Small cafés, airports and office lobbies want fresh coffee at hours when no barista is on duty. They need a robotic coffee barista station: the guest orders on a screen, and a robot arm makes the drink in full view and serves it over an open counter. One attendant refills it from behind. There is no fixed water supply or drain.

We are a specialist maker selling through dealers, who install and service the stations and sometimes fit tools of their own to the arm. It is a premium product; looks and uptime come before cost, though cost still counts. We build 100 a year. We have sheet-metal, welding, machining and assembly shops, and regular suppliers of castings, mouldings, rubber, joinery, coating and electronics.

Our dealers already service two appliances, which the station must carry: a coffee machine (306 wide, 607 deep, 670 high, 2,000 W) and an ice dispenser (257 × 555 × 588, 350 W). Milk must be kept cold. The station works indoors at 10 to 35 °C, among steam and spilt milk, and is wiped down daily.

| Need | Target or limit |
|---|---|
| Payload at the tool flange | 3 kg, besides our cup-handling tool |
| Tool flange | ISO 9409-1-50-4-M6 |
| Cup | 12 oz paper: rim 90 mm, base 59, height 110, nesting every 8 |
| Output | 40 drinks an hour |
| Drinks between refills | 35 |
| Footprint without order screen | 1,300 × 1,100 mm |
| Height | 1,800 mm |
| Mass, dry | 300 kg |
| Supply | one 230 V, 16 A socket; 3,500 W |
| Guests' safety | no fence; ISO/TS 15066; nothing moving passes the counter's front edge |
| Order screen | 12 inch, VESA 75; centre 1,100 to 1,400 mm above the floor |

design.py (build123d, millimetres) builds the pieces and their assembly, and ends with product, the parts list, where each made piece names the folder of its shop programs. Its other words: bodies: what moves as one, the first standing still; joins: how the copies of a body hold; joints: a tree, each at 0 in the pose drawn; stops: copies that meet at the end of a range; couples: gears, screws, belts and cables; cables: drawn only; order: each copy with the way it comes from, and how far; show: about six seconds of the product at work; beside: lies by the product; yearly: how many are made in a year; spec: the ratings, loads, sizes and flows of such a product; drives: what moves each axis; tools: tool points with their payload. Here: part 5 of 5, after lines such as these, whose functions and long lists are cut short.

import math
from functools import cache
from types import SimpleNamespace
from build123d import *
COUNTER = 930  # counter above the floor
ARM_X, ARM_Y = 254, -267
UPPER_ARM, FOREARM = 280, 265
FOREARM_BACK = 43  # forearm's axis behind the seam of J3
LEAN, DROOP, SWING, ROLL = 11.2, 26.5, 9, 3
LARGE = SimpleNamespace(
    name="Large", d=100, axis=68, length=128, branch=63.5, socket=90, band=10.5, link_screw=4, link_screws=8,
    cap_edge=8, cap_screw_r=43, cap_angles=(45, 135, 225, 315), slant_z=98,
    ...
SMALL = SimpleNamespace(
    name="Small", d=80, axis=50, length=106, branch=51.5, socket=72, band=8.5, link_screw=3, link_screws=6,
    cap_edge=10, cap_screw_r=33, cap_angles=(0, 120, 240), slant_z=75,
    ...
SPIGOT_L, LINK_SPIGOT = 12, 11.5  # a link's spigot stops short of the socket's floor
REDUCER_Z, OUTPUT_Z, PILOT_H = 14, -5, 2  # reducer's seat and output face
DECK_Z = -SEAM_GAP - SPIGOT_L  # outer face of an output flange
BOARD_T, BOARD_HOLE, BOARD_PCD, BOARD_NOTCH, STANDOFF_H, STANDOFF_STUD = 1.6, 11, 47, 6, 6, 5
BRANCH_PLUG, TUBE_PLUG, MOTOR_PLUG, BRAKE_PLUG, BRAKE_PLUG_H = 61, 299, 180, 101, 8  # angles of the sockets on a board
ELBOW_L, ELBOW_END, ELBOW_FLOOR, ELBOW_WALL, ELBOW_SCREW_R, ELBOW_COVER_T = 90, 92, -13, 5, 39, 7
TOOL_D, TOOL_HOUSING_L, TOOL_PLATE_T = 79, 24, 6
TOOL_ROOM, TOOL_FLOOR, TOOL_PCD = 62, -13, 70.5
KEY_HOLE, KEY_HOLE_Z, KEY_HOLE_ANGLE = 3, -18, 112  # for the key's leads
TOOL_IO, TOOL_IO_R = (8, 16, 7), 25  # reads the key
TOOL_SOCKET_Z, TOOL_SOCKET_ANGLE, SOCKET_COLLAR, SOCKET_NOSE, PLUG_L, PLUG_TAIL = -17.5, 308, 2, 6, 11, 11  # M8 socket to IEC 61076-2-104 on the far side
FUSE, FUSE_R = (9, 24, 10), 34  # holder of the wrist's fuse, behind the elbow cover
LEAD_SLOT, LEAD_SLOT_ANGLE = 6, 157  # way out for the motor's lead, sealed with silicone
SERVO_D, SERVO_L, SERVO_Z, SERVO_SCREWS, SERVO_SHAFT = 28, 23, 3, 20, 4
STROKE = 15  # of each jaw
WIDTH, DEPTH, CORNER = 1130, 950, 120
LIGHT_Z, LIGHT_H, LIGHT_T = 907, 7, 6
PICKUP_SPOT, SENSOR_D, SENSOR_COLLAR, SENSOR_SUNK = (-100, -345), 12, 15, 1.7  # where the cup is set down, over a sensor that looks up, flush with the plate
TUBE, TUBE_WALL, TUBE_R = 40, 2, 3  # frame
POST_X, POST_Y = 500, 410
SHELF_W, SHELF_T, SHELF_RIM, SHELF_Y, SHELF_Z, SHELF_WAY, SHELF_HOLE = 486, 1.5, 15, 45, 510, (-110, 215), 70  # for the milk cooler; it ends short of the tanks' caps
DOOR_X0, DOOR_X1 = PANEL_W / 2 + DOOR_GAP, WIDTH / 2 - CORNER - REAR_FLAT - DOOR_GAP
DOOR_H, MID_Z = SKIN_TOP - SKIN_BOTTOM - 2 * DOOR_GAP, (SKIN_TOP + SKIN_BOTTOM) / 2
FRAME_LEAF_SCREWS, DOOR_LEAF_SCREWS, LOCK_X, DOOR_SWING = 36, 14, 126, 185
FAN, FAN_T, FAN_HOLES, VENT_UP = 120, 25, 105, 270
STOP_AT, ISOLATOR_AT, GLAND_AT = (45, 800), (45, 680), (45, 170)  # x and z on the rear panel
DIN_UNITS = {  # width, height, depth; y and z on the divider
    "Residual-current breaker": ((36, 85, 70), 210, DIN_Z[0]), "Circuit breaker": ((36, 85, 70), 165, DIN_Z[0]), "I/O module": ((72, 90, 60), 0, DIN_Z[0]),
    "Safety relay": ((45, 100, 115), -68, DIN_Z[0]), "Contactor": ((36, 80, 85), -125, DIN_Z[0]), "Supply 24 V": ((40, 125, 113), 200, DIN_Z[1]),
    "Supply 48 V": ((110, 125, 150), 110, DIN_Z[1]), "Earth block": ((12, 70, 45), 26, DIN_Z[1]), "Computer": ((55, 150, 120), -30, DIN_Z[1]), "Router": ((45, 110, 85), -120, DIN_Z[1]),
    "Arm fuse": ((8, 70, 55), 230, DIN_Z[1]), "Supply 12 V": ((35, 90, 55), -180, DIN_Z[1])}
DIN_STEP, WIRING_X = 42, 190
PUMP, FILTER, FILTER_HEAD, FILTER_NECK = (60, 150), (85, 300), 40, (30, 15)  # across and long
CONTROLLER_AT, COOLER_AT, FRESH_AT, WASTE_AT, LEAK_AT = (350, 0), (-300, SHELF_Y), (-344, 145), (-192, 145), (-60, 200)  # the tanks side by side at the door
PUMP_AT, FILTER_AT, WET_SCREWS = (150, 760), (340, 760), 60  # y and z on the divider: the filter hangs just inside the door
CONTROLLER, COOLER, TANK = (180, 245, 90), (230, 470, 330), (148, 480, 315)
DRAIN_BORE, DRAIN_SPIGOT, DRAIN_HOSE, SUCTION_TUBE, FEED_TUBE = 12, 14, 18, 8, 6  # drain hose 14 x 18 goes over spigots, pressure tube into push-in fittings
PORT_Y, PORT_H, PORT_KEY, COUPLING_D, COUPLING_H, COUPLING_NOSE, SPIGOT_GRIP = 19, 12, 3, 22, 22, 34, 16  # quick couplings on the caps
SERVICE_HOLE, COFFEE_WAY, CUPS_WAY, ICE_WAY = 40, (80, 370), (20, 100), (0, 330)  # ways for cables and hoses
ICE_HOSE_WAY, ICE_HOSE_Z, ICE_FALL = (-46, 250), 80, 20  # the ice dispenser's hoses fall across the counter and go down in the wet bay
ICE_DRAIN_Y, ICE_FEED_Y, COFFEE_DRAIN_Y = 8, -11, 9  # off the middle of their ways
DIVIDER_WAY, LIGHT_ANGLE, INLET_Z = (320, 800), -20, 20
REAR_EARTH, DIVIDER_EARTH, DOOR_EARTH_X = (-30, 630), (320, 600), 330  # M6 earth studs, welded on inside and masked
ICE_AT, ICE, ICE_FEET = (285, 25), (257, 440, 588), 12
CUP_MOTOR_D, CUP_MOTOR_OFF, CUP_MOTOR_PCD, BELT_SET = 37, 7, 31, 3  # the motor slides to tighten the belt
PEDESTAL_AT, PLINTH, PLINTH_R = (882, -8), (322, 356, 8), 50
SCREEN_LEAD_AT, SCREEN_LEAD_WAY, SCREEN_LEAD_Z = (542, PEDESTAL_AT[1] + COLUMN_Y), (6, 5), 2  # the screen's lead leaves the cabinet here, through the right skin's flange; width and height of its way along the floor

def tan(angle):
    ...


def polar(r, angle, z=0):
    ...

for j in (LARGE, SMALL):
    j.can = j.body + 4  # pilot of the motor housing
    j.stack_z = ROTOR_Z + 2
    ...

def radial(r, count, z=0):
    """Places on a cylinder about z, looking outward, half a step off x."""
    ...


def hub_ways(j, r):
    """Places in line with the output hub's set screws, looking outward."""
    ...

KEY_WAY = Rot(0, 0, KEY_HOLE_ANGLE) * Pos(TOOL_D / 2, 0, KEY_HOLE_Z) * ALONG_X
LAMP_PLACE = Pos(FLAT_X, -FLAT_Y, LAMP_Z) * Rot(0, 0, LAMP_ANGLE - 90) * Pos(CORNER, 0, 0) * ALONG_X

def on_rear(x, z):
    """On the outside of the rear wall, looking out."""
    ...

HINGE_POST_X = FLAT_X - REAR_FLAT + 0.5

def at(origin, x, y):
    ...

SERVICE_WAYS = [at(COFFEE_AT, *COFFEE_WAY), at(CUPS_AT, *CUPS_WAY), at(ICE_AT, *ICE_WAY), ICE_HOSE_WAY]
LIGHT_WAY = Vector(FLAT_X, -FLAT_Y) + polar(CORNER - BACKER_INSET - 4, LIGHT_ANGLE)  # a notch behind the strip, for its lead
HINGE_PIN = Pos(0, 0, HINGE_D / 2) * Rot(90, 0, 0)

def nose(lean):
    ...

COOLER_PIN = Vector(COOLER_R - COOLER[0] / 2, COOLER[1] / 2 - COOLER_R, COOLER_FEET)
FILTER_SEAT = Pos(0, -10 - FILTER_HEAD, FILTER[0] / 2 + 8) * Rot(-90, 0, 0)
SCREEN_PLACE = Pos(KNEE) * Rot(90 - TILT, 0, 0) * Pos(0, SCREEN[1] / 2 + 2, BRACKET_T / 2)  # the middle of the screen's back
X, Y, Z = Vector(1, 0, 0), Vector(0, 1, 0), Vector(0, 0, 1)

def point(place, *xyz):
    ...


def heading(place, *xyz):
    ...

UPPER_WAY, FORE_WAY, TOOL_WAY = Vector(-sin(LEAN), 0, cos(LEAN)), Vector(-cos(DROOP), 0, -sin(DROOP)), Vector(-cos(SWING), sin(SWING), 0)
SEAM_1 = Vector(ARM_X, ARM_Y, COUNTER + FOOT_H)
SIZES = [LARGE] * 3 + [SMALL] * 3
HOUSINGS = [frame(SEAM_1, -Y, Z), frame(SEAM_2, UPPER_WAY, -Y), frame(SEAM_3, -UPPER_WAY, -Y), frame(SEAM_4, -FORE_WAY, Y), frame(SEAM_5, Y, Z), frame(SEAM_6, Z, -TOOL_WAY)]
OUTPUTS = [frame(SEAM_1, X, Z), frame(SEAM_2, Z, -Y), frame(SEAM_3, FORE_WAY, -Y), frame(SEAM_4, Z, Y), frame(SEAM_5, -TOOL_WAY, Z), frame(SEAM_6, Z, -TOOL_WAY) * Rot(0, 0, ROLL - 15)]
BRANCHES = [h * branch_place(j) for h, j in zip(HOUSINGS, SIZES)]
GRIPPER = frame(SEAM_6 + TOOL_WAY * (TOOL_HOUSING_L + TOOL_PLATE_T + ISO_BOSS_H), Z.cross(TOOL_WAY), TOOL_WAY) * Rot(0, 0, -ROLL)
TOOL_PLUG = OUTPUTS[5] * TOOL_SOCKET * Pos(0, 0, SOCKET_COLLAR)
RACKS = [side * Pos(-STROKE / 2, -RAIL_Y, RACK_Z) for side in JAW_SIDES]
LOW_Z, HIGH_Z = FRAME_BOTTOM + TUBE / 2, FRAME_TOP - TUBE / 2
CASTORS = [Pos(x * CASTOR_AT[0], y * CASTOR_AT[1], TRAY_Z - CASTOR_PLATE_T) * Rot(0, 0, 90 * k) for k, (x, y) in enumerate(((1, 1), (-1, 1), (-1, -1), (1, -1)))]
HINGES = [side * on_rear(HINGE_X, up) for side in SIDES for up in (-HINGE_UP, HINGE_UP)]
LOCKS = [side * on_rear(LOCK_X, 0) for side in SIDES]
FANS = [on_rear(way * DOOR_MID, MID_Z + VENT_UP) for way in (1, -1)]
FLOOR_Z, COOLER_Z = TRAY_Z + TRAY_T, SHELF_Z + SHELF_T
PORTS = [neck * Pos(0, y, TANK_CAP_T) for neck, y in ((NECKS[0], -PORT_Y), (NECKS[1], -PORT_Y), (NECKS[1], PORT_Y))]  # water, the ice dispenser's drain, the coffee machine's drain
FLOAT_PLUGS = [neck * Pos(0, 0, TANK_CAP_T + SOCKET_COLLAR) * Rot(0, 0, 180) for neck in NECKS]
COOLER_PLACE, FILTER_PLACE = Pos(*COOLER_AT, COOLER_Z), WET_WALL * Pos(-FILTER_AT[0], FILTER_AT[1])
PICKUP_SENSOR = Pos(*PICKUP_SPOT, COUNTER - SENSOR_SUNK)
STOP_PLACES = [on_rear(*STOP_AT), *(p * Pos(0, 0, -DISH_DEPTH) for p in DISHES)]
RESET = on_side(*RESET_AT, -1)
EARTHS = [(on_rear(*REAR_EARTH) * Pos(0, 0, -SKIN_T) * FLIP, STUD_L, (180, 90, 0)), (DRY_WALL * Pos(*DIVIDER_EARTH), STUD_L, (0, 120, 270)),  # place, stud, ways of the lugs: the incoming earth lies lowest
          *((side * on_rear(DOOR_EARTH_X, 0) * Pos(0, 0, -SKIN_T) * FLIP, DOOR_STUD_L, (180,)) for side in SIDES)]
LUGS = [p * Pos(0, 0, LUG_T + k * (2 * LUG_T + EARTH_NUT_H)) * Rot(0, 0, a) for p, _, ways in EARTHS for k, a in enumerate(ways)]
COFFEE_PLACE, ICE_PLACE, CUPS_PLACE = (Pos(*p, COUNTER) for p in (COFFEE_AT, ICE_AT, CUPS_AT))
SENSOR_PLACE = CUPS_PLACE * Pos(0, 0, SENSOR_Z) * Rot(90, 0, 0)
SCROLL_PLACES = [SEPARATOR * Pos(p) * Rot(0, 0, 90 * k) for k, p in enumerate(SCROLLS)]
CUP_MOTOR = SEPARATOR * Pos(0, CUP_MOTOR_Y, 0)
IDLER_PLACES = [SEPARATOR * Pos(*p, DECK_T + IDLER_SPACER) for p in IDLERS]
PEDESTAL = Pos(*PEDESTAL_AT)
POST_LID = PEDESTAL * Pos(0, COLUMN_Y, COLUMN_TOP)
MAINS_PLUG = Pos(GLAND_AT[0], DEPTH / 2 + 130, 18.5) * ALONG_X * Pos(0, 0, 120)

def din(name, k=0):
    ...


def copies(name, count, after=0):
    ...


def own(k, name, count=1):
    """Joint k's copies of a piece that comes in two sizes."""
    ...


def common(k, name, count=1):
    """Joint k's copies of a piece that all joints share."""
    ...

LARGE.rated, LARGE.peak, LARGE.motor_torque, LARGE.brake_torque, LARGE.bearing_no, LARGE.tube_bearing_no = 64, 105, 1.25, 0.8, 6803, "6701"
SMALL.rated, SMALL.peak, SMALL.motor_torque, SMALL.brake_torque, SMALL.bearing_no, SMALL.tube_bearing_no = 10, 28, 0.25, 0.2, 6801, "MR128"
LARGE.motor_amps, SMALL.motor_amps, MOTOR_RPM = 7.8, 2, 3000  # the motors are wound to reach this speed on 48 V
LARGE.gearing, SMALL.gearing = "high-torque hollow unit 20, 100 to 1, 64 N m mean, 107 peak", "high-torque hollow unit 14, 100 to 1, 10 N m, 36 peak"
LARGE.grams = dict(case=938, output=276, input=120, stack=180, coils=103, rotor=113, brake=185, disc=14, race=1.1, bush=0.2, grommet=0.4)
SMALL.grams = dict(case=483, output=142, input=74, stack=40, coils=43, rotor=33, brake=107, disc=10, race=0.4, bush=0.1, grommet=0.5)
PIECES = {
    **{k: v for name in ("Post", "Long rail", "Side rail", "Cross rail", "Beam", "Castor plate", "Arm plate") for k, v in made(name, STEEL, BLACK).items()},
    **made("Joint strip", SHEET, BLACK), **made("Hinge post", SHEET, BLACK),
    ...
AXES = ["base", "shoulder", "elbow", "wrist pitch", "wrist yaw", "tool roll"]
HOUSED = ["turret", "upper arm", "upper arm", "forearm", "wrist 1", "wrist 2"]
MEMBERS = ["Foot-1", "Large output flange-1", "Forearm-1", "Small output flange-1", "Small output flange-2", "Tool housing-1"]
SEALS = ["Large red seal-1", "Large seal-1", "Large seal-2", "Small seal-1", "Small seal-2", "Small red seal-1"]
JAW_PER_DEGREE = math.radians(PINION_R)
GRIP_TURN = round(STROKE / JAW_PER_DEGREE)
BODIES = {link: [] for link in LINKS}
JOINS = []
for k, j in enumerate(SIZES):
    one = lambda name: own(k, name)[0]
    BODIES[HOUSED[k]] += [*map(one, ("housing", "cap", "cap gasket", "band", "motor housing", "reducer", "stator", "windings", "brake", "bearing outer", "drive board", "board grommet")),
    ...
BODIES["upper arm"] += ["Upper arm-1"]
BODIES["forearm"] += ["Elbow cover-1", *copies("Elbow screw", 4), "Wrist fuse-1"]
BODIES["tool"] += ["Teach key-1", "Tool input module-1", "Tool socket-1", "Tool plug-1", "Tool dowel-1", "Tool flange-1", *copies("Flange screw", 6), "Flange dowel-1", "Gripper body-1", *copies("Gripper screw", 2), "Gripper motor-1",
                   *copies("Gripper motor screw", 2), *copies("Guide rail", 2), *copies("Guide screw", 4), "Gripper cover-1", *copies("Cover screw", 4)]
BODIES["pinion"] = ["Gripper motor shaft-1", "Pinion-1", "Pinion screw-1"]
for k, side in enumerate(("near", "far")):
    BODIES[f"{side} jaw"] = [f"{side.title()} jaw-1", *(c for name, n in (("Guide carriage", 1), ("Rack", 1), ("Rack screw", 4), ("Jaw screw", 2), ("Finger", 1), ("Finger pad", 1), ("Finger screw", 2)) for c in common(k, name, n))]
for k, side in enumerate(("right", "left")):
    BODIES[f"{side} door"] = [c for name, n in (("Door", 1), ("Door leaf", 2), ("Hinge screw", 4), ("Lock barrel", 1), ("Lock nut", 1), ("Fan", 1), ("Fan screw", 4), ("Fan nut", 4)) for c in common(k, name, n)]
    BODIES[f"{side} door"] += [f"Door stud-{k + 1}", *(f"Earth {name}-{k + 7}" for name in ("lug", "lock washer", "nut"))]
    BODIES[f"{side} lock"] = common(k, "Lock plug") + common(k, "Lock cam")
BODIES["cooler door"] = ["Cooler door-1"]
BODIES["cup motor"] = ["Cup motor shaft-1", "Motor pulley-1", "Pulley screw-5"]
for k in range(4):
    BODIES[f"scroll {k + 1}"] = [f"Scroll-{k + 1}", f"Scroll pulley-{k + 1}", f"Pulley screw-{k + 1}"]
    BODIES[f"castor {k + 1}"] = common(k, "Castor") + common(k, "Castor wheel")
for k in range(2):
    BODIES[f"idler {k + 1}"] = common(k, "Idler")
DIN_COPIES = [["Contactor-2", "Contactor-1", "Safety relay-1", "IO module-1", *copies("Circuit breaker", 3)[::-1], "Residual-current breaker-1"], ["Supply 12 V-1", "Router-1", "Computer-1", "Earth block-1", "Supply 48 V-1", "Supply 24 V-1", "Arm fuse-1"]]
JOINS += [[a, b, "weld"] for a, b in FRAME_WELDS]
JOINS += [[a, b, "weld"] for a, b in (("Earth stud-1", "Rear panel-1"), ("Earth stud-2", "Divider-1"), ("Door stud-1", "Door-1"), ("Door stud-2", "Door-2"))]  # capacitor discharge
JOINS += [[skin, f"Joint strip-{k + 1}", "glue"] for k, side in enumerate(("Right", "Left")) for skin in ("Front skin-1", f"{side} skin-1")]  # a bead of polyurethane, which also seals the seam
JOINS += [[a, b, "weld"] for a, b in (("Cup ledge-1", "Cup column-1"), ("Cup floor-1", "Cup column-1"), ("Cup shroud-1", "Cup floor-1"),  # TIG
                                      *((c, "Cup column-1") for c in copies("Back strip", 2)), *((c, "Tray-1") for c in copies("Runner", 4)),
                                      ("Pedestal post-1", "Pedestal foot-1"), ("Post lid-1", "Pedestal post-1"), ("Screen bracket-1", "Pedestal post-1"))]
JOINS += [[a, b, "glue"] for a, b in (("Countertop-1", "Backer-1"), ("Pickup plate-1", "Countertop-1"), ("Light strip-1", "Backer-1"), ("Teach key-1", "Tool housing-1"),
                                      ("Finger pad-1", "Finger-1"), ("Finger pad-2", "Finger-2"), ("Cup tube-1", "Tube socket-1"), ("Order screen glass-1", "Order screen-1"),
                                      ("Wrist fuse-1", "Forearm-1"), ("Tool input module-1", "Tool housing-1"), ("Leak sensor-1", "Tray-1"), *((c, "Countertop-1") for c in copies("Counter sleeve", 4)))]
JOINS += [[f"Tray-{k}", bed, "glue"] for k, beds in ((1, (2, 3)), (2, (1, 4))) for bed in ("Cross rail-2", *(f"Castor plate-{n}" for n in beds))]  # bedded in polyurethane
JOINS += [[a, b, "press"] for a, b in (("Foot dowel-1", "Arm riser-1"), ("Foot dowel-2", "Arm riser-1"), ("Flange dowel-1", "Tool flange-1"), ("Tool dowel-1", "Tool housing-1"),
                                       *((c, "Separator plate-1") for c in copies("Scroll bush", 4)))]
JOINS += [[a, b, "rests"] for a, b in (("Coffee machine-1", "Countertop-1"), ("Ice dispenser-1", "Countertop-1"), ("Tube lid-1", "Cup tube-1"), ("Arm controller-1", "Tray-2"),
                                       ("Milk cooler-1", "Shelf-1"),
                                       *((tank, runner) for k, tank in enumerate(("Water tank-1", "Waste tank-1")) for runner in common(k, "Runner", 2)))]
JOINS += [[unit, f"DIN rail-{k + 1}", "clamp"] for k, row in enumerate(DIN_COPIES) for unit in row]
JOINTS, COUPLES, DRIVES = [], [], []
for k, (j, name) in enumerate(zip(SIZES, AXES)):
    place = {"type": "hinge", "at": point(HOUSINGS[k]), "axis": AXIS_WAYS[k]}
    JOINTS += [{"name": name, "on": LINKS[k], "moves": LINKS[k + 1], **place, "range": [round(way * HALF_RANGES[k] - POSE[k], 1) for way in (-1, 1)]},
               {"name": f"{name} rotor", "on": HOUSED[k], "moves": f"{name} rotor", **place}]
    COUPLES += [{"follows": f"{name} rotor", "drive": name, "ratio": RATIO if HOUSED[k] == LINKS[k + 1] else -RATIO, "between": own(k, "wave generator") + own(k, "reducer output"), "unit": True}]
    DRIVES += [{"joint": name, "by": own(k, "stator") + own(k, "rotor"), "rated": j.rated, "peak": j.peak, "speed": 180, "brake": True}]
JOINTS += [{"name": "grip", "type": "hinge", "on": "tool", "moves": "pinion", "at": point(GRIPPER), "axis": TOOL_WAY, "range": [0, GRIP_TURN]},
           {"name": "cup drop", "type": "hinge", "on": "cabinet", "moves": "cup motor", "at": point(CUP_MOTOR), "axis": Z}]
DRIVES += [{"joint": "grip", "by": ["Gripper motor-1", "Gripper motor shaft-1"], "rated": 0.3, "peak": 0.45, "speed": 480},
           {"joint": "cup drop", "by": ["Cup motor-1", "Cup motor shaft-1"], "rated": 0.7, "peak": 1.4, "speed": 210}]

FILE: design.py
for k, side in enumerate(("near", "far")):
    JOINTS += [{"name": f"{side} jaw", "type": "slide", "on": "tool", "moves": f"{side} jaw", "at": point(RACKS[k]), "axis": heading(RACKS[k], 1, 0, 0), "range": [0, STROKE]}]
    COUPLES += [{"follows": f"{side} jaw", "drive": "grip", "ratio": JAW_PER_DEGREE, "between": [f"Rack-{k + 1}", "Pinion-1"]}]
for k, place in enumerate(SCROLL_PLACES):
    JOINTS += [{"name": f"scroll {k + 1}", "type": "hinge", "on": "cabinet", "moves": f"scroll {k + 1}", "at": point(place), "axis": Z}]
    COUPLES += [{"follows": f"scroll {k + 1}", "drive": "cup drop", "between": [f"Scroll pulley-{k + 1}", "Motor pulley-1"], "belt": "Belt-1"}]
for k, place in enumerate(IDLER_PLACES):
    JOINTS += [{"name": f"idler {k + 1}", "type": "hinge", "on": "cabinet", "moves": f"idler {k + 1}", "at": point(place), "axis": Z}]
    COUPLES += [{"follows": f"idler {k + 1}", "drive": "cup drop", "between": [f"Idler-{k + 1}", "Motor pulley-1"], "belt": "Belt-1", "crossed": True}]
JOINTS += [{"name": f"castor {k + 1}", "type": "hinge", "on": "cabinet", "moves": f"castor {k + 1}", "at": point(place), "axis": Z} for k, place in enumerate(CASTORS)]
for k, (side, way) in enumerate((("right", -1), ("left", 1))):
    JOINTS += [{"name": f"{side} door", "type": "hinge", "on": "cabinet", "moves": f"{side} door", "at": point(HINGES[2 * k] * HINGE_PIN), "axis": Z * way, "range": [0, DOOR_SWING], "after": {f"{side} lock": 90}},
               {"name": f"{side} lock", "type": "hinge", "on": f"{side} door", "moves": f"{side} lock", "at": point(LOCKS[k]), "axis": Y, "range": [0, 90], "holds_by": [f"Lock plug-{k + 1}", f"Lock barrel-{k + 1}"]}]
JOINTS += [{"name": "cooler door", "type": "hinge", "on": "cabinet", "moves": "cooler door", "at": point(COOLER_PLACE, *COOLER_PIN), "axis": Z, "range": [0, 90], "after": {"left lock": 90, "left door": 180}}]
STOPS = [{"joint": f"{side} jaw", "at": end, "between": [f"Rack-{k + 1}", "Gripper cover-1"]} for k, side in enumerate(("near", "far")) for end in (0, STROKE)]
STOPS += [{"joint": f"{side} door", "at": 0, "between": [f"Door-{k + 1}", "Rear panel-1"]} for k, side in enumerate(("right", "left"))]
STOPS += [{"joint": "cooler door", "at": 0, "between": ["Cooler door-1", "Milk cooler-1"]}]


# ---- cables and hoses


def along(body, place, *steps):
    """Points (x, y, z) with their directions, given in a place's own axes."""
    return [[body, point(place, *p), heading(place, *d)] for p, d in steps]


def back(run):
    return [[body, p, -d] for body, p, d in run[::-1]]


def rounded(radius, *corners, body="cabinet"):
    """Straight runs through corners, with a bend of this radius at each."""
    corners = [Vector(c) for c in corners]
    ways = [(b - a).normalized() for a, b in zip(corners, corners[1:])]
    run = [[body, corners[0], ways[0]]]
    for corner, before, after in zip(corners[1:], ways, ways[1:]):
        reach = radius * tan(before.get_angle(after) / 2)
        run += [[body, corner - before * reach, before], [body, corner + after * reach, after]]
    return run + [[body, corners[-1], ways[-1]]]


def cable(d, finish, *runs):
    return {"d": d, "finish": finish, "through": [step for run in runs for step in run]}


def cores(lead, count=2, apart=None):
    """The single leads of a cable, side by side."""
    apart = apart or Vector(1, 1, 1) * 0.75 * lead["d"]
    return [{**lead, "through": [[body, p + apart * (k - (count - 1) / 2), d] for body, p, d in lead["through"]]} for k in range(count)]


def bent(body, place, d, *corners):
    """A lead of diameter d through corners in a place's own axes."""
    return rounded(3.1 * d, *(point(place, *c) for c in corners), body=body)


def plug_z(j, height=None):
    return j.board_z + BOARD_T + (height or j.plug_h)


def out_by_tube(k, side):
    """A core from a joint's socket into its centre tube, along which it takes the joint's twist; side is its place in the row."""
    j = SIZES[k]
    top = plug_z(j) + 3.2 * j.core
    return bent(HOUSED[k], HOUSINGS[k] * Rot(0, 0, TUBE_PLUG), j.core, (j.plug_r, side, plug_z(j)), (j.plug_r, side, top), (0, side, top), (0, side, j.brake_top))


def in_by_branch(k, side):
    """A core from a housing's branch round the motor, up past the board and down into its socket."""
    j, bend = SIZES[k], 10
    r, z, loop = j.can / 2 + 3, j.axis - side, (j.rise - j.plug_r) / 2
    turn = BRANCH_PLUG + math.degrees((side - bend) / r)
    return (along(HOUSED[k], HOUSINGS[k], ((j.branch - SPIGOT_L, 0, z), (-1, 0, 0)), (polar(r, 15, z), polar(1, 105)), (polar(r, turn, z), polar(1, turn + 90)))
            + along(HOUSED[k], HOUSINGS[k] * Rot(0, 0, BRANCH_PLUG), ((r, side, z + bend), (0, 0, 1)), ((j.rise, side, j.board_z), (0, 0, 1)), ((j.rise, side, plug_z(j)), (0, 0, 1)),
                    ((j.rise - loop, side, plug_z(j) + loop), (-1, 0, 0)), ((j.plug_r, side, plug_z(j)), (0, 0, -1))))


def to_board(k, d, count, angle, start, out, end):
    """Leads that leave the brake sideways at (r, z), rise outside the board and come down into their socket at (r, z)."""
    top = end[1] + 3.2 * d
    return [cable(d, LOW, bent(HOUSED[k], HOUSINGS[k] * Rot(0, 0, angle), d, (start[0], y, start[1]), (out, y, start[1]), (out, y, top), (end[0], y, top), (end[0], y, end[1])))
            for y in row(d, count)]


def phase_leads(k):
    """From the windings along the motor housing's groove, inside the housing's pilot bore, and then out round the board."""
    j = SIZES[k]
    r, top = j.groove_r + 0.25, plug_z(j) + 3.2 * j.lead
    way = [(j.stator / 2 - j.rim - 1.5, j.lead_z), (r, j.lead_z), (r, j.brake_z + 2), (j.rise, j.brake_top + 2), (j.rise, top), (j.plug_r, top), (j.plug_r, plug_z(j))]
    return [cable(j.lead, LOW, bent(HOUSED[k], HOUSINGS[k] * Rot(0, 0, MOTOR_PLUG), j.lead, *((x, y, z) for x, z in way))) for y in row(j.lead)]


def row(d, count=3):
    return [(k - (count - 1) / 2) * (d + 0.05) for k in range(count)]


def harness(j):
    """Place and colour of the cores for 24 V and CAN, for 0 V, and for 48 V."""
    return list(zip(row(j.core), (DATA, HARNESS, LOW)))


def in_forearm(*corners):
    return bent("forearm", OUTPUTS[2], 2 * SMALL.core, *corners)


def to_tool(angle, side, r, z):
    """A thin core from the last board, between the tool housing's floor and the gripper's motor."""
    low = TOOL_FLOOR - 2.1
    return cable(1, HARNESS, out_by_tube(5, side), bent("tool", OUTPUTS[5] * Rot(0, 0, angle), 1, (0, side, OUTPUT_Z), (0, side, low), (SERVO_D / 2 + 3, side, low), (r, side, z)))


def terminal(name, side, k=0, shift=0):
    """A terminal in the upper (1) or lower (-1) row of a unit on the rails, and the way out of it to the wiring plane."""
    width, height, depth = DIN_UNITS[name][0]
    start = point(din(name, k), shift, side * (height / 2 - 15), depth - 4)
    return [start, start + Z * 40 * side, Vector(WIRING_X, start.Y, start.Z + 40 * side)]


def wire(d, finish, *ends):
    return cable(d, finish, rounded(3.2 * d, *ends[0], *(c for end in ends[1:-1] for c in end), *ends[-1][::-1]))


def lug(k):
    return [point(LUGS[k], 17, 0, 2.5), point(LUGS[k], 32, 0, 2.5), point(LUGS[k], 42, 0, 30)]


def to_door(way, z):
    """The last of a lead's way in the cabinet; from here it hangs slack past the hinge."""
    return [(way * (DOOR_X1 - 10), POST_Y - 30, z), (way * (DOOR_X1 - 10), POST_Y + 20, z)]


def over_door(y, z):
    """Along the top rail and down the left hinge post, clear of what goes in and out at the door."""
    return [(-50, y, HIGH_Z - 45), (-50, y, HIGH_Z), (5 - HINGE_POST_X, y, HIGH_Z), (5 - HINGE_POST_X, y, z)]


def through_divider(dy, dz=0):
    return [(WIRING_X, DIVIDER_WAY[0] + dy, DIVIDER_WAY[1] + dz), (-40, DIVIDER_WAY[0] + dy, DIVIDER_WAY[1] + dz)]


def through_shelf(dx, dy, low, high):
    return [(*at(SHELF_WAY, dx, dy), low), (*at(SHELF_WAY, dx, dy), high)]


def to_ice(dy, low):
    """From a fitting on the ice dispenser, falling all the way, across the counter and down into the wet bay."""
    (x, y), side, z = at(ICE_HOSE_WAY, 0, dy), ICE_AT[0] - ICE[0] / 2, COUNTER + ICE_HOSE_Z
    return [(side, y, z), (side - 2 * SPIGOT_GRIP, y, z), (x, y, z - ICE_FALL), (x, y, low)]


def from_drain(k, high):
    """From a drain coupling's spigot, out of the sweep of the cooler's door and up."""
    knee = point(PORTS[k] * nose(45), 0, 0, 2 * COUPLING_NOSE)
    return [point(PORTS[k] * nose(45), 0, 0, COUPLING_NOSE - SPIGOT_GRIP), knee, (knee.X, knee.Y, high)]


def from_float(k):
    """From a float switch's plug, with slack, under the shelf."""
    start, z = point(FLOAT_PLUGS[k], PLUG_TAIL, 0, PLUG_L), SHELF_Z - 20 - 6 * k
    return [start, start - X * 35, (start.X - 35, start.Y, z), (start.X - 35, SHELF_WAY[1] + 15, z), *through_shelf(12 - 10 * k, 15, z, 780)]


def on_filter(dx, dy):
    x, y, z = point(FILTER_PLACE * FILTER_SEAT, 0, 0, FILTER_HEAD)
    return [(x + dx, y + dy, z), (x + dx, y + dy, 840)]


def cooler(y, z):
    side = COOLER_AT[0] + COOLER[0] / 2
    return [(side, y, z), (side + 25, y, z)]


def controller(x, y):
    return [CONTROLLER_TOP + Vector(x, y, 0), CONTROLLER_TOP + Vector(x, y, 90)]


def contacts(place, y=0):
    return [point(place, 0, y, -48), point(place, 0, y, -110)]


def round_divider(z):
    """Past the divider's front edge, from the dry side."""
    return [(WIRING_X, 10 - POST_Y, z), (-WIRING_X, 10 - POST_Y, z)]


def appliance(place, way, dx, dy):
    x, y, _ = point(place, way[0] + dx, way[1] + dy, 0)
    return [(x, y, COUNTER + INLET_Z), (x, y, 810 + dx + dy)]


def fan_lead(k, way):
    corner = point(FANS[k], -way * FAN / 2, -40, -15)
    return rounded(8, corner, corner + X * way * 30, body=("right door", "left door")[k])


MAINS, EARTH, LOW, DATA, SAFETY, HARNESS, HOSE = "grey rubber", "green rubber", "red rubber", "#6a3fa0 rubber", "yellow rubber", "black rubber", "white plastic"
CONTROLLER_TOP = Vector(*CONTROLLER_AT, FLOOR_Z + CONTROLLER[2])
CUP_WAY_X, CUP_WAY_Y = SERVICE_WAYS[1]
SENSOR_CORES, SENSOR_LEAD_Z = 3, -38  # 24 V, and where they end in its body
FUSE_TOP, BEND_Z = ELBOW_FLOOR - FUSE[2], -FOREARM_BACK

# Both tanks slide out with their caps on, once their quick couplings and plugs are off; the caps also unscrew and lift out in place.
# The harness is threaded with bare crimp contacts, and gets its plug housings afterwards. The order screen's lead is threaded bare-ended too, from the screen down to the cabinet
# Rails: mains 230 V, 15 A at most, from the plug through the isolator and the 30 mA breaker to three 10 A breakers: coffee machine; ice dispenser and milk cooler; supplies.
#   Earth from the cord to the lowest nut of the rear stud, and from there to the divider's stud, the doors and the earth block; from that to the coffee machine, the ice dispenser, the cooler and the supplies of 24 V and 48 V.
#   48 V 20 A from Supply 48 V through two contactors in series and the arm controller, which limits the arm's draw to 16 A, into the harness (48 V, 24 V and CAN), from board to board.
#   Its 0 V returns from the arm controller straight to Supply 48 V, unswitched and as thick as the feed.
#   To the elbow each pole has two AWG 16 cores on VH contacts of 10 A, and 48 V stays so as far as the 7.5 A fuse in the elbow; behind that fuse, three AWG 22 cores on XH contacts of 3 A.
#   24 V 5 A from Supply 24 V to the computer, router, safety relay and I/O module, and through the 2 A arm fuse, the harness and the tool socket to the gripper, which so keeps its hold after a stop.
#   Switched 24 V, 2.5 A, through the contactors' second poles to the I/O module's outputs for cup motor and pump.
#   12 V 2 A from Supply 12 V to the order screen.
#   CAN is one line from the arm controller through the six boards to the tool input module, with a terminator in each of these two ends; the gripper hangs on it by a short stub.
# Each joint: its drive board's bridge feeds the motor (6 A rated, 10 A peak in the large joints; 2 A and 4 A in the small ones), its brake output the brake, and two chips under it read the encoder rings.
#   They lie over the rings' rims, where the field turns in their plane. The motor's ring has the motor's poles and the output's ring two; each reading is calibrated against the other ring's field.
# The gripper's servo has its own driver and encoder; the tool input module reads the teach key. The I/O module drives the cup motor, pump, fans, light strip and lamp,
#   and reads the cup sensor, the cup motor's encoder, both level switches, the leak sensor and the pickup sensor: no drink starts with the water low, the waste high, a float unplugged or the tray wet,
#   and the arm waits at the coffee machine while a cup or a hand is over the pickup spot.
# The arm works without a guard, limited in power and force (ISO/TS 15066): the controller compares motor currents and both encoders of each joint with its model, stops at 50 N of contact,
#   and holds the speed to 250 mm/s and every link and the cup behind the counter's front edge. The drives' ratings are what they could give, not what they are allowed.
# The three stop buttons lie in series in both channels of the safety relay. It tells the controller at once, which ramps the arm down, and 0.3 s later drops both contactors:
#   arm, cup motor and pump lose their supply, and the brakes close. It starts again only on the reset button, and only if both mirror contacts have fallen back.
CABLES = [
    *[cable(LARGE.core, colour, out_by_tube(0, y), rounded(40, (ARM_X + y, ARM_Y, SEAM_1.Z + DECK_Z), (ARM_X + y, ARM_Y, 300), CONTROLLER_TOP + Vector(y, -105, 126), CONTROLLER_TOP + Vector(y, -105, 0)))
      for y, colour in harness(LARGE)],
    *[cable(LARGE.core, colour, out_by_tube(1, y), in_by_branch(0, y)) for y, colour in harness(LARGE)],
    *[cable(LARGE.core, colour, back(in_by_branch(1, y)), in_by_branch(2, y)) for y, colour in harness(LARGE)],
    *[cable(SMALL.core, colour, out_by_tube(2, y), in_forearm((0, y, ELBOW_FLOOR), (0, y, BEND_Z), (FOREARM / 2, y, BEND_Z)), in_by_branch(3, y)) for y, colour in harness(SMALL)[:2]],
    cable(LARGE.core, LOW, out_by_tube(2, row(LARGE.core)[2]), in_forearm((-2, 0, ELBOW_FLOOR), (-2, 0, BEND_Z), (-FUSE_R, -7, BEND_Z), (-FUSE_R, -7, FUSE_TOP))),
    cable(SMALL.core, LOW, in_forearm((-FUSE_R, 7, FUSE_TOP), (-FUSE_R, 7, BEND_Z), (FOREARM / 2, 7, BEND_Z)), in_by_branch(3, row(SMALL.core)[2])),
    *[cable(SMALL.core, colour, out_by_tube(k, y), in_by_branch(k + 1, y)) for k in (3, 4) for y, colour in harness(SMALL)],
    *[to_tool(TOOL_SOCKET_ANGLE, y, TOOL_D / 2 - 8, TOOL_SOCKET_Z) for y in row(1, 2)],
    *[to_tool(KEY_HOLE_ANGLE, y, TOOL_IO_R - TOOL_IO[0] / 2, TOOL_FLOOR - 2.5) for y in row(1, 4)[::3]],
    *cores(cable(1, DATA, along("tool", OUTPUTS[5] * KEY_WAY, ((0, 0, 0), (0, 0, -1)), ((0, 0, TOOL_IO_R + (TOOL_IO[0] - TOOL_D) / 2), (0, 0, -1)))), 2, TOOL_WAY * 1.1),
    cable(2.6, HARNESS, rounded(8.1, point(GRIPPER, *polar(SERVO_D / 2, LEAD_SLOT_ANGLE, SERVO_Z / 2)), point(GRIPPER, *polar(TOOL_D / 2 + SOCKET_COLLAR + PLUG_L, LEAD_SLOT_ANGLE, SERVO_Z / 2)),
                                point(TOOL_PLUG, PLUG_TAIL, 0, PLUG_L), body="tool")),
    *[lead for k in range(6) for lead in phase_leads(k)],
    *[lead for k, j in enumerate(SIZES) for lead in to_board(k, 1.2, 2, BRAKE_PLUG, (j.brake / 2, j.brake_z + 7), j.rise, (j.brake_plug_r, plug_z(j, BRAKE_PLUG_H)))],
    cable(9, "black rubber", rounded(30, point(MAINS_PLUG), (GLAND_AT[0], DEPTH / 2 + 130, 18.5), (GLAND_AT[0], DEPTH / 2 + 70, GLAND_AT[1]), (GLAND_AT[0], DEPTH / 2 - 85, GLAND_AT[1]),
                                     (GLAND_AT[0], DEPTH / 2 - 85, ISOLATOR_AT[1] - 10), point(on_rear(*ISOLATOR_AT), 0, -10, -48))),
    wire(5, MAINS, [point(on_rear(*ISOLATOR_AT), -15, 0, -32), point(on_rear(*ISOLATOR_AT), ISOLATOR_AT[0] - WIRING_X, 0, -32)], terminal("Residual-current breaker", -1)),
    *[wire(4, MAINS, terminal("Residual-current breaker", 1, 0, 8 * k - 8), terminal("Circuit breaker", 1, k)) for k in range(3)],
    wire(2.5, EARTH, [point(on_rear(*ISOLATOR_AT), 0, -20, -30), point(on_rear(*ISOLATOR_AT), 0, -50, -30)], lug(0)),
    wire(2.5, EARTH, lug(1), [(REAR_EARTH[0], POST_Y + 20, 560), (40, POST_Y + 20, 560)], lug(3)),
    wire(2.5, EARTH, terminal("Earth block", -1), [(WIRING_X + 15, DIVIDER_WAY[0], 400)], through_divider(8, -10), appliance(COFFEE_PLACE, COFFEE_WAY, 14, 5)),
    wire(2.5, EARTH, lug(4), [(WIRING_X, DIVIDER_EARTH[0] - 40, DIVIDER_EARTH[1])], terminal("Earth block", 1, 0, 3)),
    wire(2.5, EARTH, terminal("Earth block", 1), appliance(ICE_PLACE, ICE_WAY, -9, 9)),
    wire(2.5, EARTH, terminal("Earth block", 1, 0, -3), through_divider(0, -11), cooler(COOLER_AT[1] + 120, 700)),
    wire(2.5, EARTH, terminal("Earth block", -1, 0, -3), terminal("Supply 24 V", -1, 0, 17)),
    wire(2.5, EARTH, terminal("Earth block", -1, 0, 3), terminal("Supply 48 V", -1, 0, -40)),
    cable(2.5, EARTH, rounded(8, *lug(6)[:2], body="right door"), back(rounded(8, *lug(5), *to_door(1, MID_Z)))),
    cable(2.5, EARTH, rounded(8, *lug(7)[:2], body="left door"), back(rounded(8, *lug(2), *over_door(POST_Y + 26, MID_Z + 80)))),
    wire(5, MAINS, terminal("Circuit breaker", -1, 0), through_divider(-8), appliance(COFFEE_PLACE, COFFEE_WAY, -12, -5)),
    wire(5, MAINS, terminal("Circuit breaker", -1, 1), appliance(ICE_PLACE, ICE_WAY, -10, 0)),
    wire(4, MAINS, terminal("Circuit breaker", -1, 1, 10), through_divider(0), cooler(COOLER_AT[1] + 120, 710)),
    wire(4, MAINS, terminal("Circuit breaker", -1, 2), terminal("Supply 24 V", 1)),
    wire(4, MAINS, terminal("Circuit breaker", -1, 2, -10), terminal("Supply 48 V", 1)),
    wire(4, MAINS, terminal("Circuit breaker", -1, 2, 10), terminal("Supply 12 V", 1)),
    wire(5, LOW, terminal("Supply 48 V", 1, 0, -30), terminal("Contactor", -1, 0)),
    wire(5, LOW, terminal("Contactor", 1, 0), terminal("Contactor", 1, 1)),
    wire(5, LOW, terminal("Contactor", -1, 1), controller(-50, -105)),
    wire(5, HARNESS, terminal("Supply 48 V", 1, 0, -42), controller(-62, -105)),
    *[wire(3, LOW, terminal("Supply 24 V", -1, 0, 6 * k - 12), terminal(name, -1, 0, 5)) for k, name in enumerate(("Computer", "Router", "I/O module", "Safety relay"))],
    wire(2, LOW, terminal("Supply 24 V", 1, 0, 12), terminal("Arm fuse", 1)),
    wire(2, LOW, terminal("Arm fuse", -1), controller(-50, 105)),
    wire(2, HARNESS, terminal("Supply 24 V", -1, 0, 12), controller(-60, 105)),
    wire(2, LOW, terminal("Supply 24 V", -1, 0, -17), terminal("Contactor", -1, 0, 8)),
    wire(2, LOW, terminal("Contactor", 1, 0, -7), terminal("Contactor", 1, 1, -7)),
    wire(2, LOW, terminal("Contactor", -1, 1, 8), terminal("I/O module", -1, 0, -8)),
    *cores(wire(2, SAFETY, [point(STOP_PLACES[0], -15, 0, -32), point(STOP_PLACES[0], STOP_AT[0] - WIRING_X, 0, -32)], terminal("Safety relay", 1))),
    *cores(wire(2, SAFETY, contacts(STOP_PLACES[0]), [(POST_X - 60, POST_Y - 35, 840)], contacts(STOP_PLACES[1], 10))),
    *cores(wire(2, SAFETY, contacts(STOP_PLACES[1], -10), round_divider(780), contacts(STOP_PLACES[2], -10))),
    *cores(wire(2, SAFETY, terminal("Safety relay", 1, 0, -17), round_divider(800), contacts(STOP_PLACES[2], 10))),
    *cores(wire(2, SAFETY, terminal("Safety relay", 1, 0, 17), round_divider(815), contacts(RESET))),
    *[wire(2, SAFETY, terminal("Safety relay", 1, 0, -6), terminal("Contactor", 1, k, 10)) for k in range(2)],
    *[wire(2, SAFETY, terminal("Safety relay", -1, 0, 6 * k - 17), terminal("Contactor", -1, k, -12)) for k in range(2)],
    wire(2, SAFETY, terminal("Contactor", 1, 0, -14), terminal("Contactor", 1, 1, -14)),
    wire(3, SAFETY, terminal("Safety relay", -1, 0, -3), controller(50, -105)),
    wire(2, SAFETY, terminal("Safety relay", -1, 0, 16), terminal("I/O module", -1, 0, -30)),
    *[lead for k, end in enumerate((from_float(0), from_float(1), [(*LEAK_AT, FLOOR_Z + 12), (*LEAK_AT, SHELF_Z - 30), *through_shelf(24, 0, SHELF_Z - 30, 780)]))
      for lead in cores(wire(1.5, DATA, terminal("I/O module", -1, 0, 11 + 4 * k), through_divider(6 * k - 6, 10), end))],
    *cores(wire(2, DATA, terminal("I/O module", 1, 0, 25), [(WIRING_X, 10 - POST_Y, 830), (PICKUP_SPOT[0], 10 - POST_Y, 830)], [point(PICKUP_SENSOR, 0, 0, SENSOR_LEAD_Z), (*PICKUP_SPOT, 830)]), SENSOR_CORES),
    wire(4, DATA, terminal("Computer", -1, 0, -15), controller(0, 105)),
    wire(4, DATA, terminal("Computer", 1, 0, -18), terminal("Router", 1)),
    wire(3, DATA, terminal("Computer", 1, 0, -6), terminal("I/O module", -1, 0, -20)),
    wire(3, DATA, terminal("Computer", 1, 0, 6), through_divider(8), appliance(COFFEE_PLACE, COFFEE_WAY, 3, -13)),
    wire(3, DATA, terminal("Computer", 1, 0, 18), appliance(ICE_PLACE, ICE_WAY, 10, 0)),
    *cores(wire(2, LOW, terminal("I/O module", 1, 0, 30), [point(CUP_MOTOR, 0, CUP_MOTOR_OFF, -63), point(CUP_MOTOR, 0, CUP_MOTOR_OFF, -120), (CUP_WAY_X + 6, CUP_WAY_Y, COUNTER + 60), (CUP_WAY_X + 6, CUP_WAY_Y, 820)])),
    wire(3, DATA, terminal("I/O module", -1, 0, 25), [(WIRING_X + 15, CUP_WAY_Y + 9, 640), (WIRING_X + 15, CUP_WAY_Y + 9, 800)],
         [point(CUP_MOTOR, 0, CUP_MOTOR_OFF + 9, -63), point(CUP_MOTOR, 0, CUP_MOTOR_OFF + 9, -120), (CUP_WAY_X, CUP_WAY_Y + 9, COUNTER + 60), (CUP_WAY_X, CUP_WAY_Y + 9, 810)]),
    *cores(wire(2, DATA, terminal("I/O module", 1, 0, 20), [point(SENSOR_PLACE, 0, 0, SENSOR_LEAD_Z), point(SENSOR_PLACE, 0, 0, -70), (CUP_WAY_X - 6, CUP_WAY_Y, COUNTER + 60), (CUP_WAY_X - 6, CUP_WAY_Y, 830)]), SENSOR_CORES),
    *cores(wire(2, LOW, terminal("I/O module", 1, 0, 10), through_divider(12.5), [(-15, y, DIVIDER_WAY[1]) for y in (290, 210)], [(-PUMP[0] + 8, PUMP_AT[0], PUMP_AT[1] - 10), (-PUMP[0] + 8, PUMP_AT[0], PUMP_AT[1] + 50)])),
    *cores(wire(1.5, LOW, terminal("I/O module", 1, 0, -20), [LIGHT_WAY + polar(4, LIGHT_ANGLE, LIGHT_Z + 4), LIGHT_WAY + polar(-3, LIGHT_ANGLE, LIGHT_Z + 4), LIGHT_WAY + polar(-3, LIGHT_ANGLE, 820),
                                                              (POST_X - 40, TUBE - POST_Y + 20, 810)])),
    *cores(wire(2, LOW, terminal("I/O module", 1, 0, -30), [point(LAMP_PLACE, 0, 0, -18), point(LAMP_PLACE, 0, 0, -26), point(LAMP_PLACE, 45, -45, -26), (420, -400, 800)])),
    *cores(cable(2, LOW, fan_lead(0, 1), back(rounded(8, *terminal("I/O module", 1), *to_door(1, MID_Z + VENT_UP))))),
    *cores(cable(2, LOW, fan_lead(1, -1), back(rounded(8, *terminal("I/O module", 1, 0, -10), *through_divider(-12.5), *over_door(POST_Y + 34, MID_Z + VENT_UP + 80))))),
    wire(SUCTION_TUBE, HOSE, [point(PORTS[0] * nose(90), 0, 0, z) for z in (COUPLING_NOSE - SPIGOT_GRIP, 2 * COUPLING_NOSE)], through_shelf(-5, -15, point(PORTS[0] * nose(90)).Z, 560),
         [(-PUMP[0] / 2 - 9, PUMP_AT[0], z) for z in (PUMP_AT[1] - 10 - PUMP[1], 560)]),
    wire(SUCTION_TUBE, HOSE, [(-PUMP[0] / 2 - 9, PUMP_AT[0] + PUMP[0] / 2 + y, PUMP_AT[1] - 30) for y in (0, 30)], [(-FILTER[0] / 2 - 9, FILTER_AT[0] - FILTER[0] / 2 - y, FILTER_AT[1] - 30) for y in (0, 30)]),
    wire(FEED_TUBE, HOSE, on_filter(-25, 20), [(x, y, z) for x, y, _ in appliance(COFFEE_PLACE, COFFEE_WAY, 10, -8)[:1] for z in (COUNTER + INLET_Z, 840)]),
    wire(FEED_TUBE, HOSE, on_filter(12, 28), [(-10, ICE_HOSE_WAY[1] + 15, 840)], to_ice(ICE_FEED_Y, 840)),
    wire(DRAIN_HOSE, "grey plastic", from_drain(2, 600), appliance(COFFEE_PLACE, COFFEE_WAY, 0, COFFEE_DRAIN_Y)),
    wire(DRAIN_HOSE, "grey plastic", from_drain(1, 640), to_ice(ICE_DRAIN_Y, 772)),
    wire(4, HOSE, cooler(COOLER_AT[1] + 120, 760), appliance(COFFEE_PLACE, COFFEE_WAY, -4, -12)),
    wire(3, "black rubber", [point(PEDESTAL * SCREEN_PLACE), point(PEDESTAL * SCREEN_PLACE, 0, 0, -18), point(POST_LID, 0, 0, 25)],
         [(PEDESTAL_AT[0], SCREEN_LEAD_AT[1], SCREEN_LEAD_Z), (*SCREEN_LEAD_AT, SCREEN_LEAD_Z), (*SCREEN_LEAD_AT, 130), (POST_X, -180, 130), (WIRING_X, -180, 130)], terminal("Supply 12 V", -1))]


# ---- order of assembly


def put(names, way=None, travel=60, **more):
    step = {"put": [names] if isinstance(names, str) else list(names), **more}
    return step if way is None else {**step, "from": way, "travel": travel}


def group(name, *steps):
    return {"group": name, "steps": list(steps)}

def joint_steps(k):
    """A joint is built aside on its reducer, and gets its housing, brake, output member, encoder hubs and board; it comes apart again by its screws.
    Dowels are pressed into the bare output member, on an anvil, so that no bearing takes the force."""
    j, rear, name = SIZES[k], heading(HOUSINGS[k]), AXES[k]
    one = lambda *names: [own(k, n)[0] for n in names]
    dowels = [put(common(k, "Output dowel"), rear, 20), *([put("Tool dowel-1", -rear, 20)] if MEMBERS[k] == "Tool housing-1" else [])]
    return [
        group(f"{name} motor", put(one("motor housing")), put(one("bearing inner", "bearing outer"), -rear, 70), put(one("stator", "windings"), -rear, 70)),
        group(f"{name} rotor", put(one("rotor shaft")), put(one("rotor"), rear), put(one("tube bearing inner", "tube bearing outer"), -rear, 20)),
        group(f"{name} output", put(MEMBERS[k]), *dowels, put(SEALS[k], rear), put(one("slip ring"), rear), put(one("centre tube"), rear), put(one("harness bush"), -rear, 110)),
        group(f"{name} motor encoder", put(one("motor hub")), put(one("motor encoder ring"), rear, 10)),
        group(f"{name} output encoder", put(one("output hub")), put(one("output encoder ring"), rear, 10),
              *(put(screw, heading(HOUSINGS[k] * p), 10) for screw, p in zip(common(k, "Hub screw", 2), hub_ways(j, 0)))),
        group(f"{name} board", put(one("drive board")), put(one("board grommet"), rear, 10)),
        group(f"{name} joint", put(one("reducer", "reducer output", "wave generator")), put(f"@{name} rotor", rear), put(own(k, "rotor screw", 6), rear),
              put(f"@{name} motor", rear, 90), put(one("housing"), rear, 130), put(own(k, "reducer screw", j.screws), -rear), put(one("brake", "brake disc"), rear), put(common(k, "Brake screw", 3), rear),
              put(f"@{name} output", -rear, 130), put(own(k, "output screw", 8), -rear, 110), put(f"@{name} motor encoder", rear), put(f"@{name} output encoder", rear),
              put(common(k, "Board standoff", 3), rear), put(f"@{name} board", rear), put(common(k, "Board screw", 3), rear))]


def link_steps(k):
    j = SIZES[k]
    screws = [BRANCHES[k] * p for p in radial(j.link_r, j.link_screws, -j.link_at)]
    return [*(put(name, heading(p), 20) for name, p in zip(own(k, "link screw", j.link_screws), screws)), put(own(k, "band"), in_place="opened")]


def cap_steps(k):
    rear = heading(HOUSINGS[k])
    return [group(f"{AXES[k]} cap", put(own(k, "cap")), put(own(k, "cap gasket"), -rear)), put(f"@{AXES[k]} cap", rear), put(own(k, "cap screw", len(SIZES[k].cap_angles)), rear, 70)]


def earth_steps(k, lugs):
    return [put(f"Earth {name}-{n}", heading(EARTHS[k][0]), 30) for n in lugs for name in ("lug", "lock washer", "nut")]


def side_steps(k, name, out):
    """A side skin gets its stop button aside."""
    return [put(f"{name} skin-1"), put(f"Stop dish-{k + 1}", out), put(common(k, "Dish screw", 4), out, 20), put([f"Stop button-{k + 2}", f"Stop head-{k + 2}"], out, 80),
            put(f"Stop nut-{k + 2}", -out, 30), put(f"Stop contacts-{k + 2}", -out, 30)]


def skin_steps(count, after):
    return [put(copies("Skin screw", count, after), -Z), put(copies("Skin screw", count, after + 12), Z)]


SIDEWAYS = heading(GRIPPER, 1, 0, 0)
LAMP_OUT = heading(LAMP_PLACE)
COFFEE_PARTS = ["Coffee machine-1", "Coffee bezel-1", "Coffee trim-1", "Coffee screen-1", "Coffee spout-1", "Water spout-1", "Coffee drip tray-1", "Grounds drawer-1", *copies("Bean hopper", 2),
                *copies("Powder hopper", 2), *copies("Grinder", 2), "Brew unit-1", "Boiler-1"]
ICE_PARTS = ["Ice dispenser-1", "Ice head-1", "Ice display-1", "Ice chute-1", "Ice drip tray-1", "Ice sump-1", "Ice bin-1", "Ice compressor-1"]
ORDER = [
    put("Long rail-1"), put(copies("Post", 2), Z), put([*copies("Side rail", 2), *copies("Cross rail", 2), "Cross rail-5"], Y, 100), put("Long rail-2", Y), put(copies("Post", 2, 2), Y),
    put(copies("Castor plate", 4), Z, 900), put("Divider-1", Z, 900), put("Cross rail-3", -X), put("Shelf-1", Z, 500), put(copies("Long rail", 2, 2), Z), put(copies("Side rail", 2, 2), Z),
    put(["Cross rail-4", *copies("Beam", 3)], Z), put("Arm plate-1", Z), put("Joint strip-1", X), put("Joint strip-2", -X), put(copies("Hinge post", 2), Y), put("Earth stud-2", X, 30),
    *(put([f"Castor top-{k + 1}", f"Castor-{k + 1}", f"Castor wheel-{k + 1}"], -Z, 100) for k in range(4)), put(copies("Castor screw", 16), -Z, 100),
    group("wet tray", put("Tray-1"), put(copies("Runner", 4), Z), put("Leak sensor-1", Z)), put("@wet tray", -Y, 900), put("Tray-2", -Y, 900),
    put(copies("DIN rail", 2), X, 600), put(copies("DIN screw", 6), X, 30), *(put(unit, Y, 700) for row in DIN_COPIES for unit in row),
    *earth_steps(1, (4, 5, 6)), put("Divider grommet-1", X, 20), put(["Feed pump-1", "Filter head-1"], path=[-X * 100, Y * 400]), put(copies("Wall screw", 4), -X, 30),
    put("Arm controller-1", path=[Z * 40, X * 400]), put("Arm riser-1", Z), put(copies("Riser screw", 4), Z), put(copies("Foot dowel", 2), Z, 20),
    group("counter", put("Backer-1"), put("Countertop-1", Z), put("Pickup plate-1", Z), put("Pickup sensor-1", Z), put("Pickup sensor nut-1", -Z),
          put(copies("Counter sleeve", 4), Z), put("Light strip-1", -Y, 200)), put("@counter", Z), put(copies("Counter screw", 6), -Z),
    group("front", put("Front skin-1"), put("Pilot lamp-1", LAMP_OUT, 30), put("Lamp nut-1", -LAMP_OUT, 30)), put("@front", -Y, 200), *skin_steps(4, 0),
    group("right side", *side_steps(0, "Right", X), put("Lead grommet-1", Z, 20)), put("@right side", X, 200), *skin_steps(3, 4),
    group("left side", *side_steps(1, "Left", -X), put("Reset switch-1", -X), put("Reset nut-1", X, 30), put("Reset contacts-1", X, 30)), put("@left side", -X, 200), *skin_steps(3, 7),
    group("rear", put("Rear panel-1"), put("Earth stud-1", -Y, 30), put(["Stop button-1", "Stop head-1"], Y), put(["Isolator-1", "Isolator knob-1"], Y), put("Cable gland-1", Y),
          put(["Stop nut-1", "Isolator nut-1", "Gland nut-1"], -Y, 100), put(["Stop contacts-1", "Isolator contacts-1"], -Y, 100), *earth_steps(0, (1, 2, 3))),
    put("@rear", Y, 120), *skin_steps(2, 10), put(["Milk cooler-1", "Cooler door-1"], Y, 700),
    *(step for name in ("Water", "Waste") for step in (group(f"{name} tank", put(f"{name} tank-1"), put(f"{name} level switch-1", Z, 350)), put(f"@{name} tank", Y, 650))),
    put(["Water coupling-1", *copies("Drain coupling", 2), *copies("Float plug", 2)], path=[Z * 20, Y * 200]),
    put("Water filter-1", path=[-Z * (FILTER_NECK[1] + 3), Y * 65, -X * 110, Y * 130]),
    *(step for k in range(2) for step in (
        group(f"door {k + 1}", put(f"Door-{k + 1}"), put(f"Door stud-{k + 1}", -Y, 30), *(put([f"Frame leaf-{n}", f"Door leaf-{n}"], Y, 20) for n in (2 * k + 1, 2 * k + 2)), put(common(k, "Hinge screw", 4), Y, 30),
              put(common(k, "Lock barrel") + common(k, "Lock plug"), Y, 30), put(common(k, "Lock nut"), -Y, 30), put(common(k, "Lock cam"), -Y, 30), put(common(k, "Fan"), -Y), put(common(k, "Fan screw", 4), Y, 40),
              put(common(k, "Fan nut", 4), -Y, 20), *earth_steps(k + 2, [k + 7])),
        put(f"@door {k + 1}", -Z, 900), put(copies("Hinge screw", 4, 8 + 4 * k), Y, 30))),
    *joint_steps(0), put("@base joint", Z), *(put(f"Foot screw-{k + 1}", path=[Z * 30, polar(80, 45 + 90 * k)]) for k in range(4)),
    *joint_steps(1), put("@shoulder joint", -Y), *link_steps(0), put("Upper arm-1", UPPER_WAY), *link_steps(1),
    *joint_steps(2), put("@elbow joint", UPPER_WAY), *link_steps(2), put("Wrist fuse-1", Y, 100), put("Elbow cover-1", Y), put(copies("Elbow screw", 4), Y, 30),
    *joint_steps(3), put("@wrist pitch joint", FORE_WAY), *link_steps(3),
    *joint_steps(4), put("@wrist yaw joint", -Y), *link_steps(4),
    *joint_steps(5), put("@tool roll joint", -Z), *link_steps(5),
    *(step for k in range(6) for step in cap_steps(k)),
    put("Teach key-1", -Y, 20), put("Tool socket-1", heading(TOOL_PLUG), 20), put("Tool input module-1", TOOL_WAY, 30),
    group("flange", put("Tool flange-1"), put("Flange dowel-1", TOOL_WAY, 20)), put("@flange", TOOL_WAY), put(copies("Flange screw", 6), TOOL_WAY, 30),
    group("gripper", put("Gripper body-1"), put(["Gripper motor-1", "Gripper motor shaft-1"], -TOOL_WAY), put(copies("Gripper motor screw", 2), TOOL_WAY, 30), put("Pinion-1", TOOL_WAY, 30),
          put("Pinion screw-1", path=[SIDEWAYS * 5, TOOL_WAY * 30]), *(put([f"Guide rail-{k}", f"Guide carriage-{k}"], TOOL_WAY, 30) for k in (1, 2)),
          put(["Guide screw-2", "Guide screw-4"], TOOL_WAY, 30),
          put(["Guide screw-1", "Guide screw-3"], TOOL_WAY, 30, aside={"Guide carriage-1": SIDEWAYS * STROKE, "Guide carriage-2": -SIDEWAYS * STROKE}),
          put(copies("Rack", 2), TOOL_WAY, 30), put(copies("Rack screw", 8), TOOL_WAY, 30)),
    put("@gripper", TOOL_WAY), put(copies("Gripper screw", 2), TOOL_WAY, 40), put("Tool plug-1", heading(TOOL_PLUG), 20), put("Gripper cover-1", TOOL_WAY, 20), put(copies("Cover screw", 4), TOOL_WAY, 20),
    put("Near jaw-1", TOOL_WAY, 20), put(copies("Jaw screw", 2), TOOL_WAY, 90), put("Far jaw-1", TOOL_WAY, 90), put(copies("Jaw screw", 2, 2), TOOL_WAY, 90),
    *(step for k, way in enumerate((SIDEWAYS, -SIDEWAYS)) for step in (
        group(f"finger {k + 1}", put(f"Finger-{k + 1}"), put(f"Finger pad-{k + 1}", -way)), put(f"@finger {k + 1}", way), put(common(k, "Finger screw", 2), way, 30))),
    group("separator", put("Separator plate-1"), put(copies("Scroll bush", 4), Z, 20), put(copies("Scroll", 4), -Z, 40), put(["Cup motor-1", "Cup motor shaft-1"], -Z, 40),
          put(copies("Cup motor screw", 3), Z, 30), put([*copies("Scroll pulley", 4), "Motor pulley-1"], Z, 30),
          *(put(f"Pulley screw-{k + 1}", heading(p, 1, 0, 0), 10) for k, p in enumerate([*SCROLL_PLACES, CUP_MOTOR])),
          put(copies("Idler spacer", 2), Z, 30), *(put([f"Idler-{k}", f"Idler hub-{k}"], Z, 30) for k in (1, 2)), put(copies("Idler screw", 2), Z, 40), put(copies("Head post", 2), Z, 30),
          put("Belt-1", in_place="wound"),  # laid on with the motor slid in
          put(copies("Separator post", 4), -Z), put(copies("Post screw", 4), Z, 30)),
    group("cup head", put("Cup head-1"), put("Tube socket-1", Z), put(copies("Socket screw", 4), -Z, 100), put("Cup tube-1", Z)),
    group("cup dispenser", put("Cup column-1"), put(copies("Back strip", 2), Y), put("Cup ledge-1", -Y), put("Cup floor-1", Z), put("Cup shroud-1", -Y, 150), put("Cup sensor-1", -Y), put("Sensor nut-1", Y, 200),
          put("@separator", Z, 100), put(["Post screw-5", "Post screw-7"], path=[-Z * 30, -Y * 60]), put(["Post screw-6", "Post screw-8"], path=[-Z * 30, Y * 160]),
          put("@cup head", Z, 100), put(copies("Head screw", 2), Y, 30)),
    put("@cup dispenser", Z, 700), put(copies("Column screw", 4), path=[Z * 20, Y * 200]), put("Cup back-1", path=[Y * 30, Z * 720]), put(copies("Back screw", 4), Y, 30), put("Tube lid-1", Z),
    put(COFFEE_PARTS, Z, 750), put(ICE_PARTS, Z, 750), put("Mains plug-1", Z),
    group("pedestal", put("Pedestal foot-1"), put("Pedestal post-1", Z), put("Post lid-1", Z), put("Screen bracket-1", -Y), put("Post grommet-1", path=[Z * 6, Y * 40]),
          put(["Order screen-1", "Order screen glass-1"], heading(SCREEN_PLACE)),
          put(copies("Screen screw", 4), -heading(SCREEN_PLACE), 15)), put("@pedestal", X, 100), put("Lead cover-1", Z)]


# ---- a drink: fetch a cup, take ice, take coffee, swirl, serve


def go(seconds, angles, **more):
    return {"move": {**dict(zip(AXES, angles)), **{name.replace("_", " "): value for name, value in more.items()}}, "seconds": seconds}


def level(base, shoulder, elbow, yaw):
    """The six angles of a pose that keeps the cup upright."""
    return base, shoulder, elbow, round(-shoulder - elbow, 1), yaw, ROLL


# The fingers wait under the shroud, 5 open on each side, and the 12 oz cup, which falls at 313 degrees of the scrolls, seats in them by its taper; it then clears each drip tray by 9.
CATCH = round(5 / JAW_PER_DEGREE)
BEFORE_CUPS, AT_CUPS, OFF_CUPS, PAST_BASE = level(-17, -11, 10, -56), level(-36.4, -15.6, 15.1, -56.6), level(-16, -11, 13, -102), level(-31, -10, 27, -111)
BEFORE_ICE, AT_ICE = level(-86, -40, 21, -97), level(-75.9, -34.2, 17, -64.6)
BEFORE_COFFEE, AT_COFFEE, OFF_COFFEE = level(-6, 5, -12, -86), level(-7.7, 29.4, -43.9, -66.3), level(-8, 2, -7, -2)
BEFORE_PICKUP, OVER_PICKUP, AT_PICKUP = level(-36, -14, 22, 63), level(-60.1, -22.2, 30.6, 113.1), level(-60.1, -9.3, 37.1, 113.1)
LET_GO, RAISED, OFF_PICKUP = level(-75.6, -12.9, 40.7, 128.6), level(-75.6, -31.2, 28.8, 128.6), level(-47, -20, 25, 84)
SHOW = [{"light": True, "seconds": 0.1}, go(0.5, BEFORE_CUPS, grip=CATCH, cup_drop=70), go(0.3, AT_CUPS, cup_drop=110), {**go(1.2, (), cup_drop=360), "steady": True}, go(0.15, (), grip=0),
        go(0.4, OFF_CUPS), go(0.15, PAST_BASE), go(0.5, BEFORE_ICE), go(0.3, AT_ICE), go(0.3, BEFORE_ICE), go(0.5, PAST_BASE), go(0.15, OFF_CUPS),
        go(0.25, BEFORE_COFFEE), go(0.3, AT_COFFEE), go(0.55, OFF_COFFEE), go(0.1, (), tool_roll=ROLL + 4), go(0.1, (), tool_roll=ROLL - 4),
        go(0.55, BEFORE_PICKUP), go(0.45, OVER_PICKUP), go(0.2, AT_PICKUP), go(0.45, (), grip=GRIP_TURN), go(0.15, LET_GO), go(0.25, RAISED), go(0.4, OFF_PICKUP),
        go(0.7, (0,) * 5, tool_roll=45), go(0.45, (0,) * 6, grip=0)]

product = {
    "name": "Robotic coffee barista station",
    "yearly": 100,
    "pieces": PIECES,
    "bodies": BODIES,
    "joins": JOINS,
    "joints": JOINTS,
    "stops": STOPS,
    "couples": COUPLES,
    "drives": DRIVES,
    "tools": [{"on": "Tool flange-1", "at": point(GRIPPER), "payload_kg": 3}],
    "cables": CABLES,
    "order": ORDER,
    "show": SHOW,
    "beside": ["Pedestal foot-1", "Lead cover-1"],
    "spec": {"grams": 230000,
             "volts": 230, "watts": 3500, "hot": {"Boiler-1": 105}, "mates": [["Tool flange-1", "PCD 50"], ["Screen bracket-1", "VESA 75"]]},
}
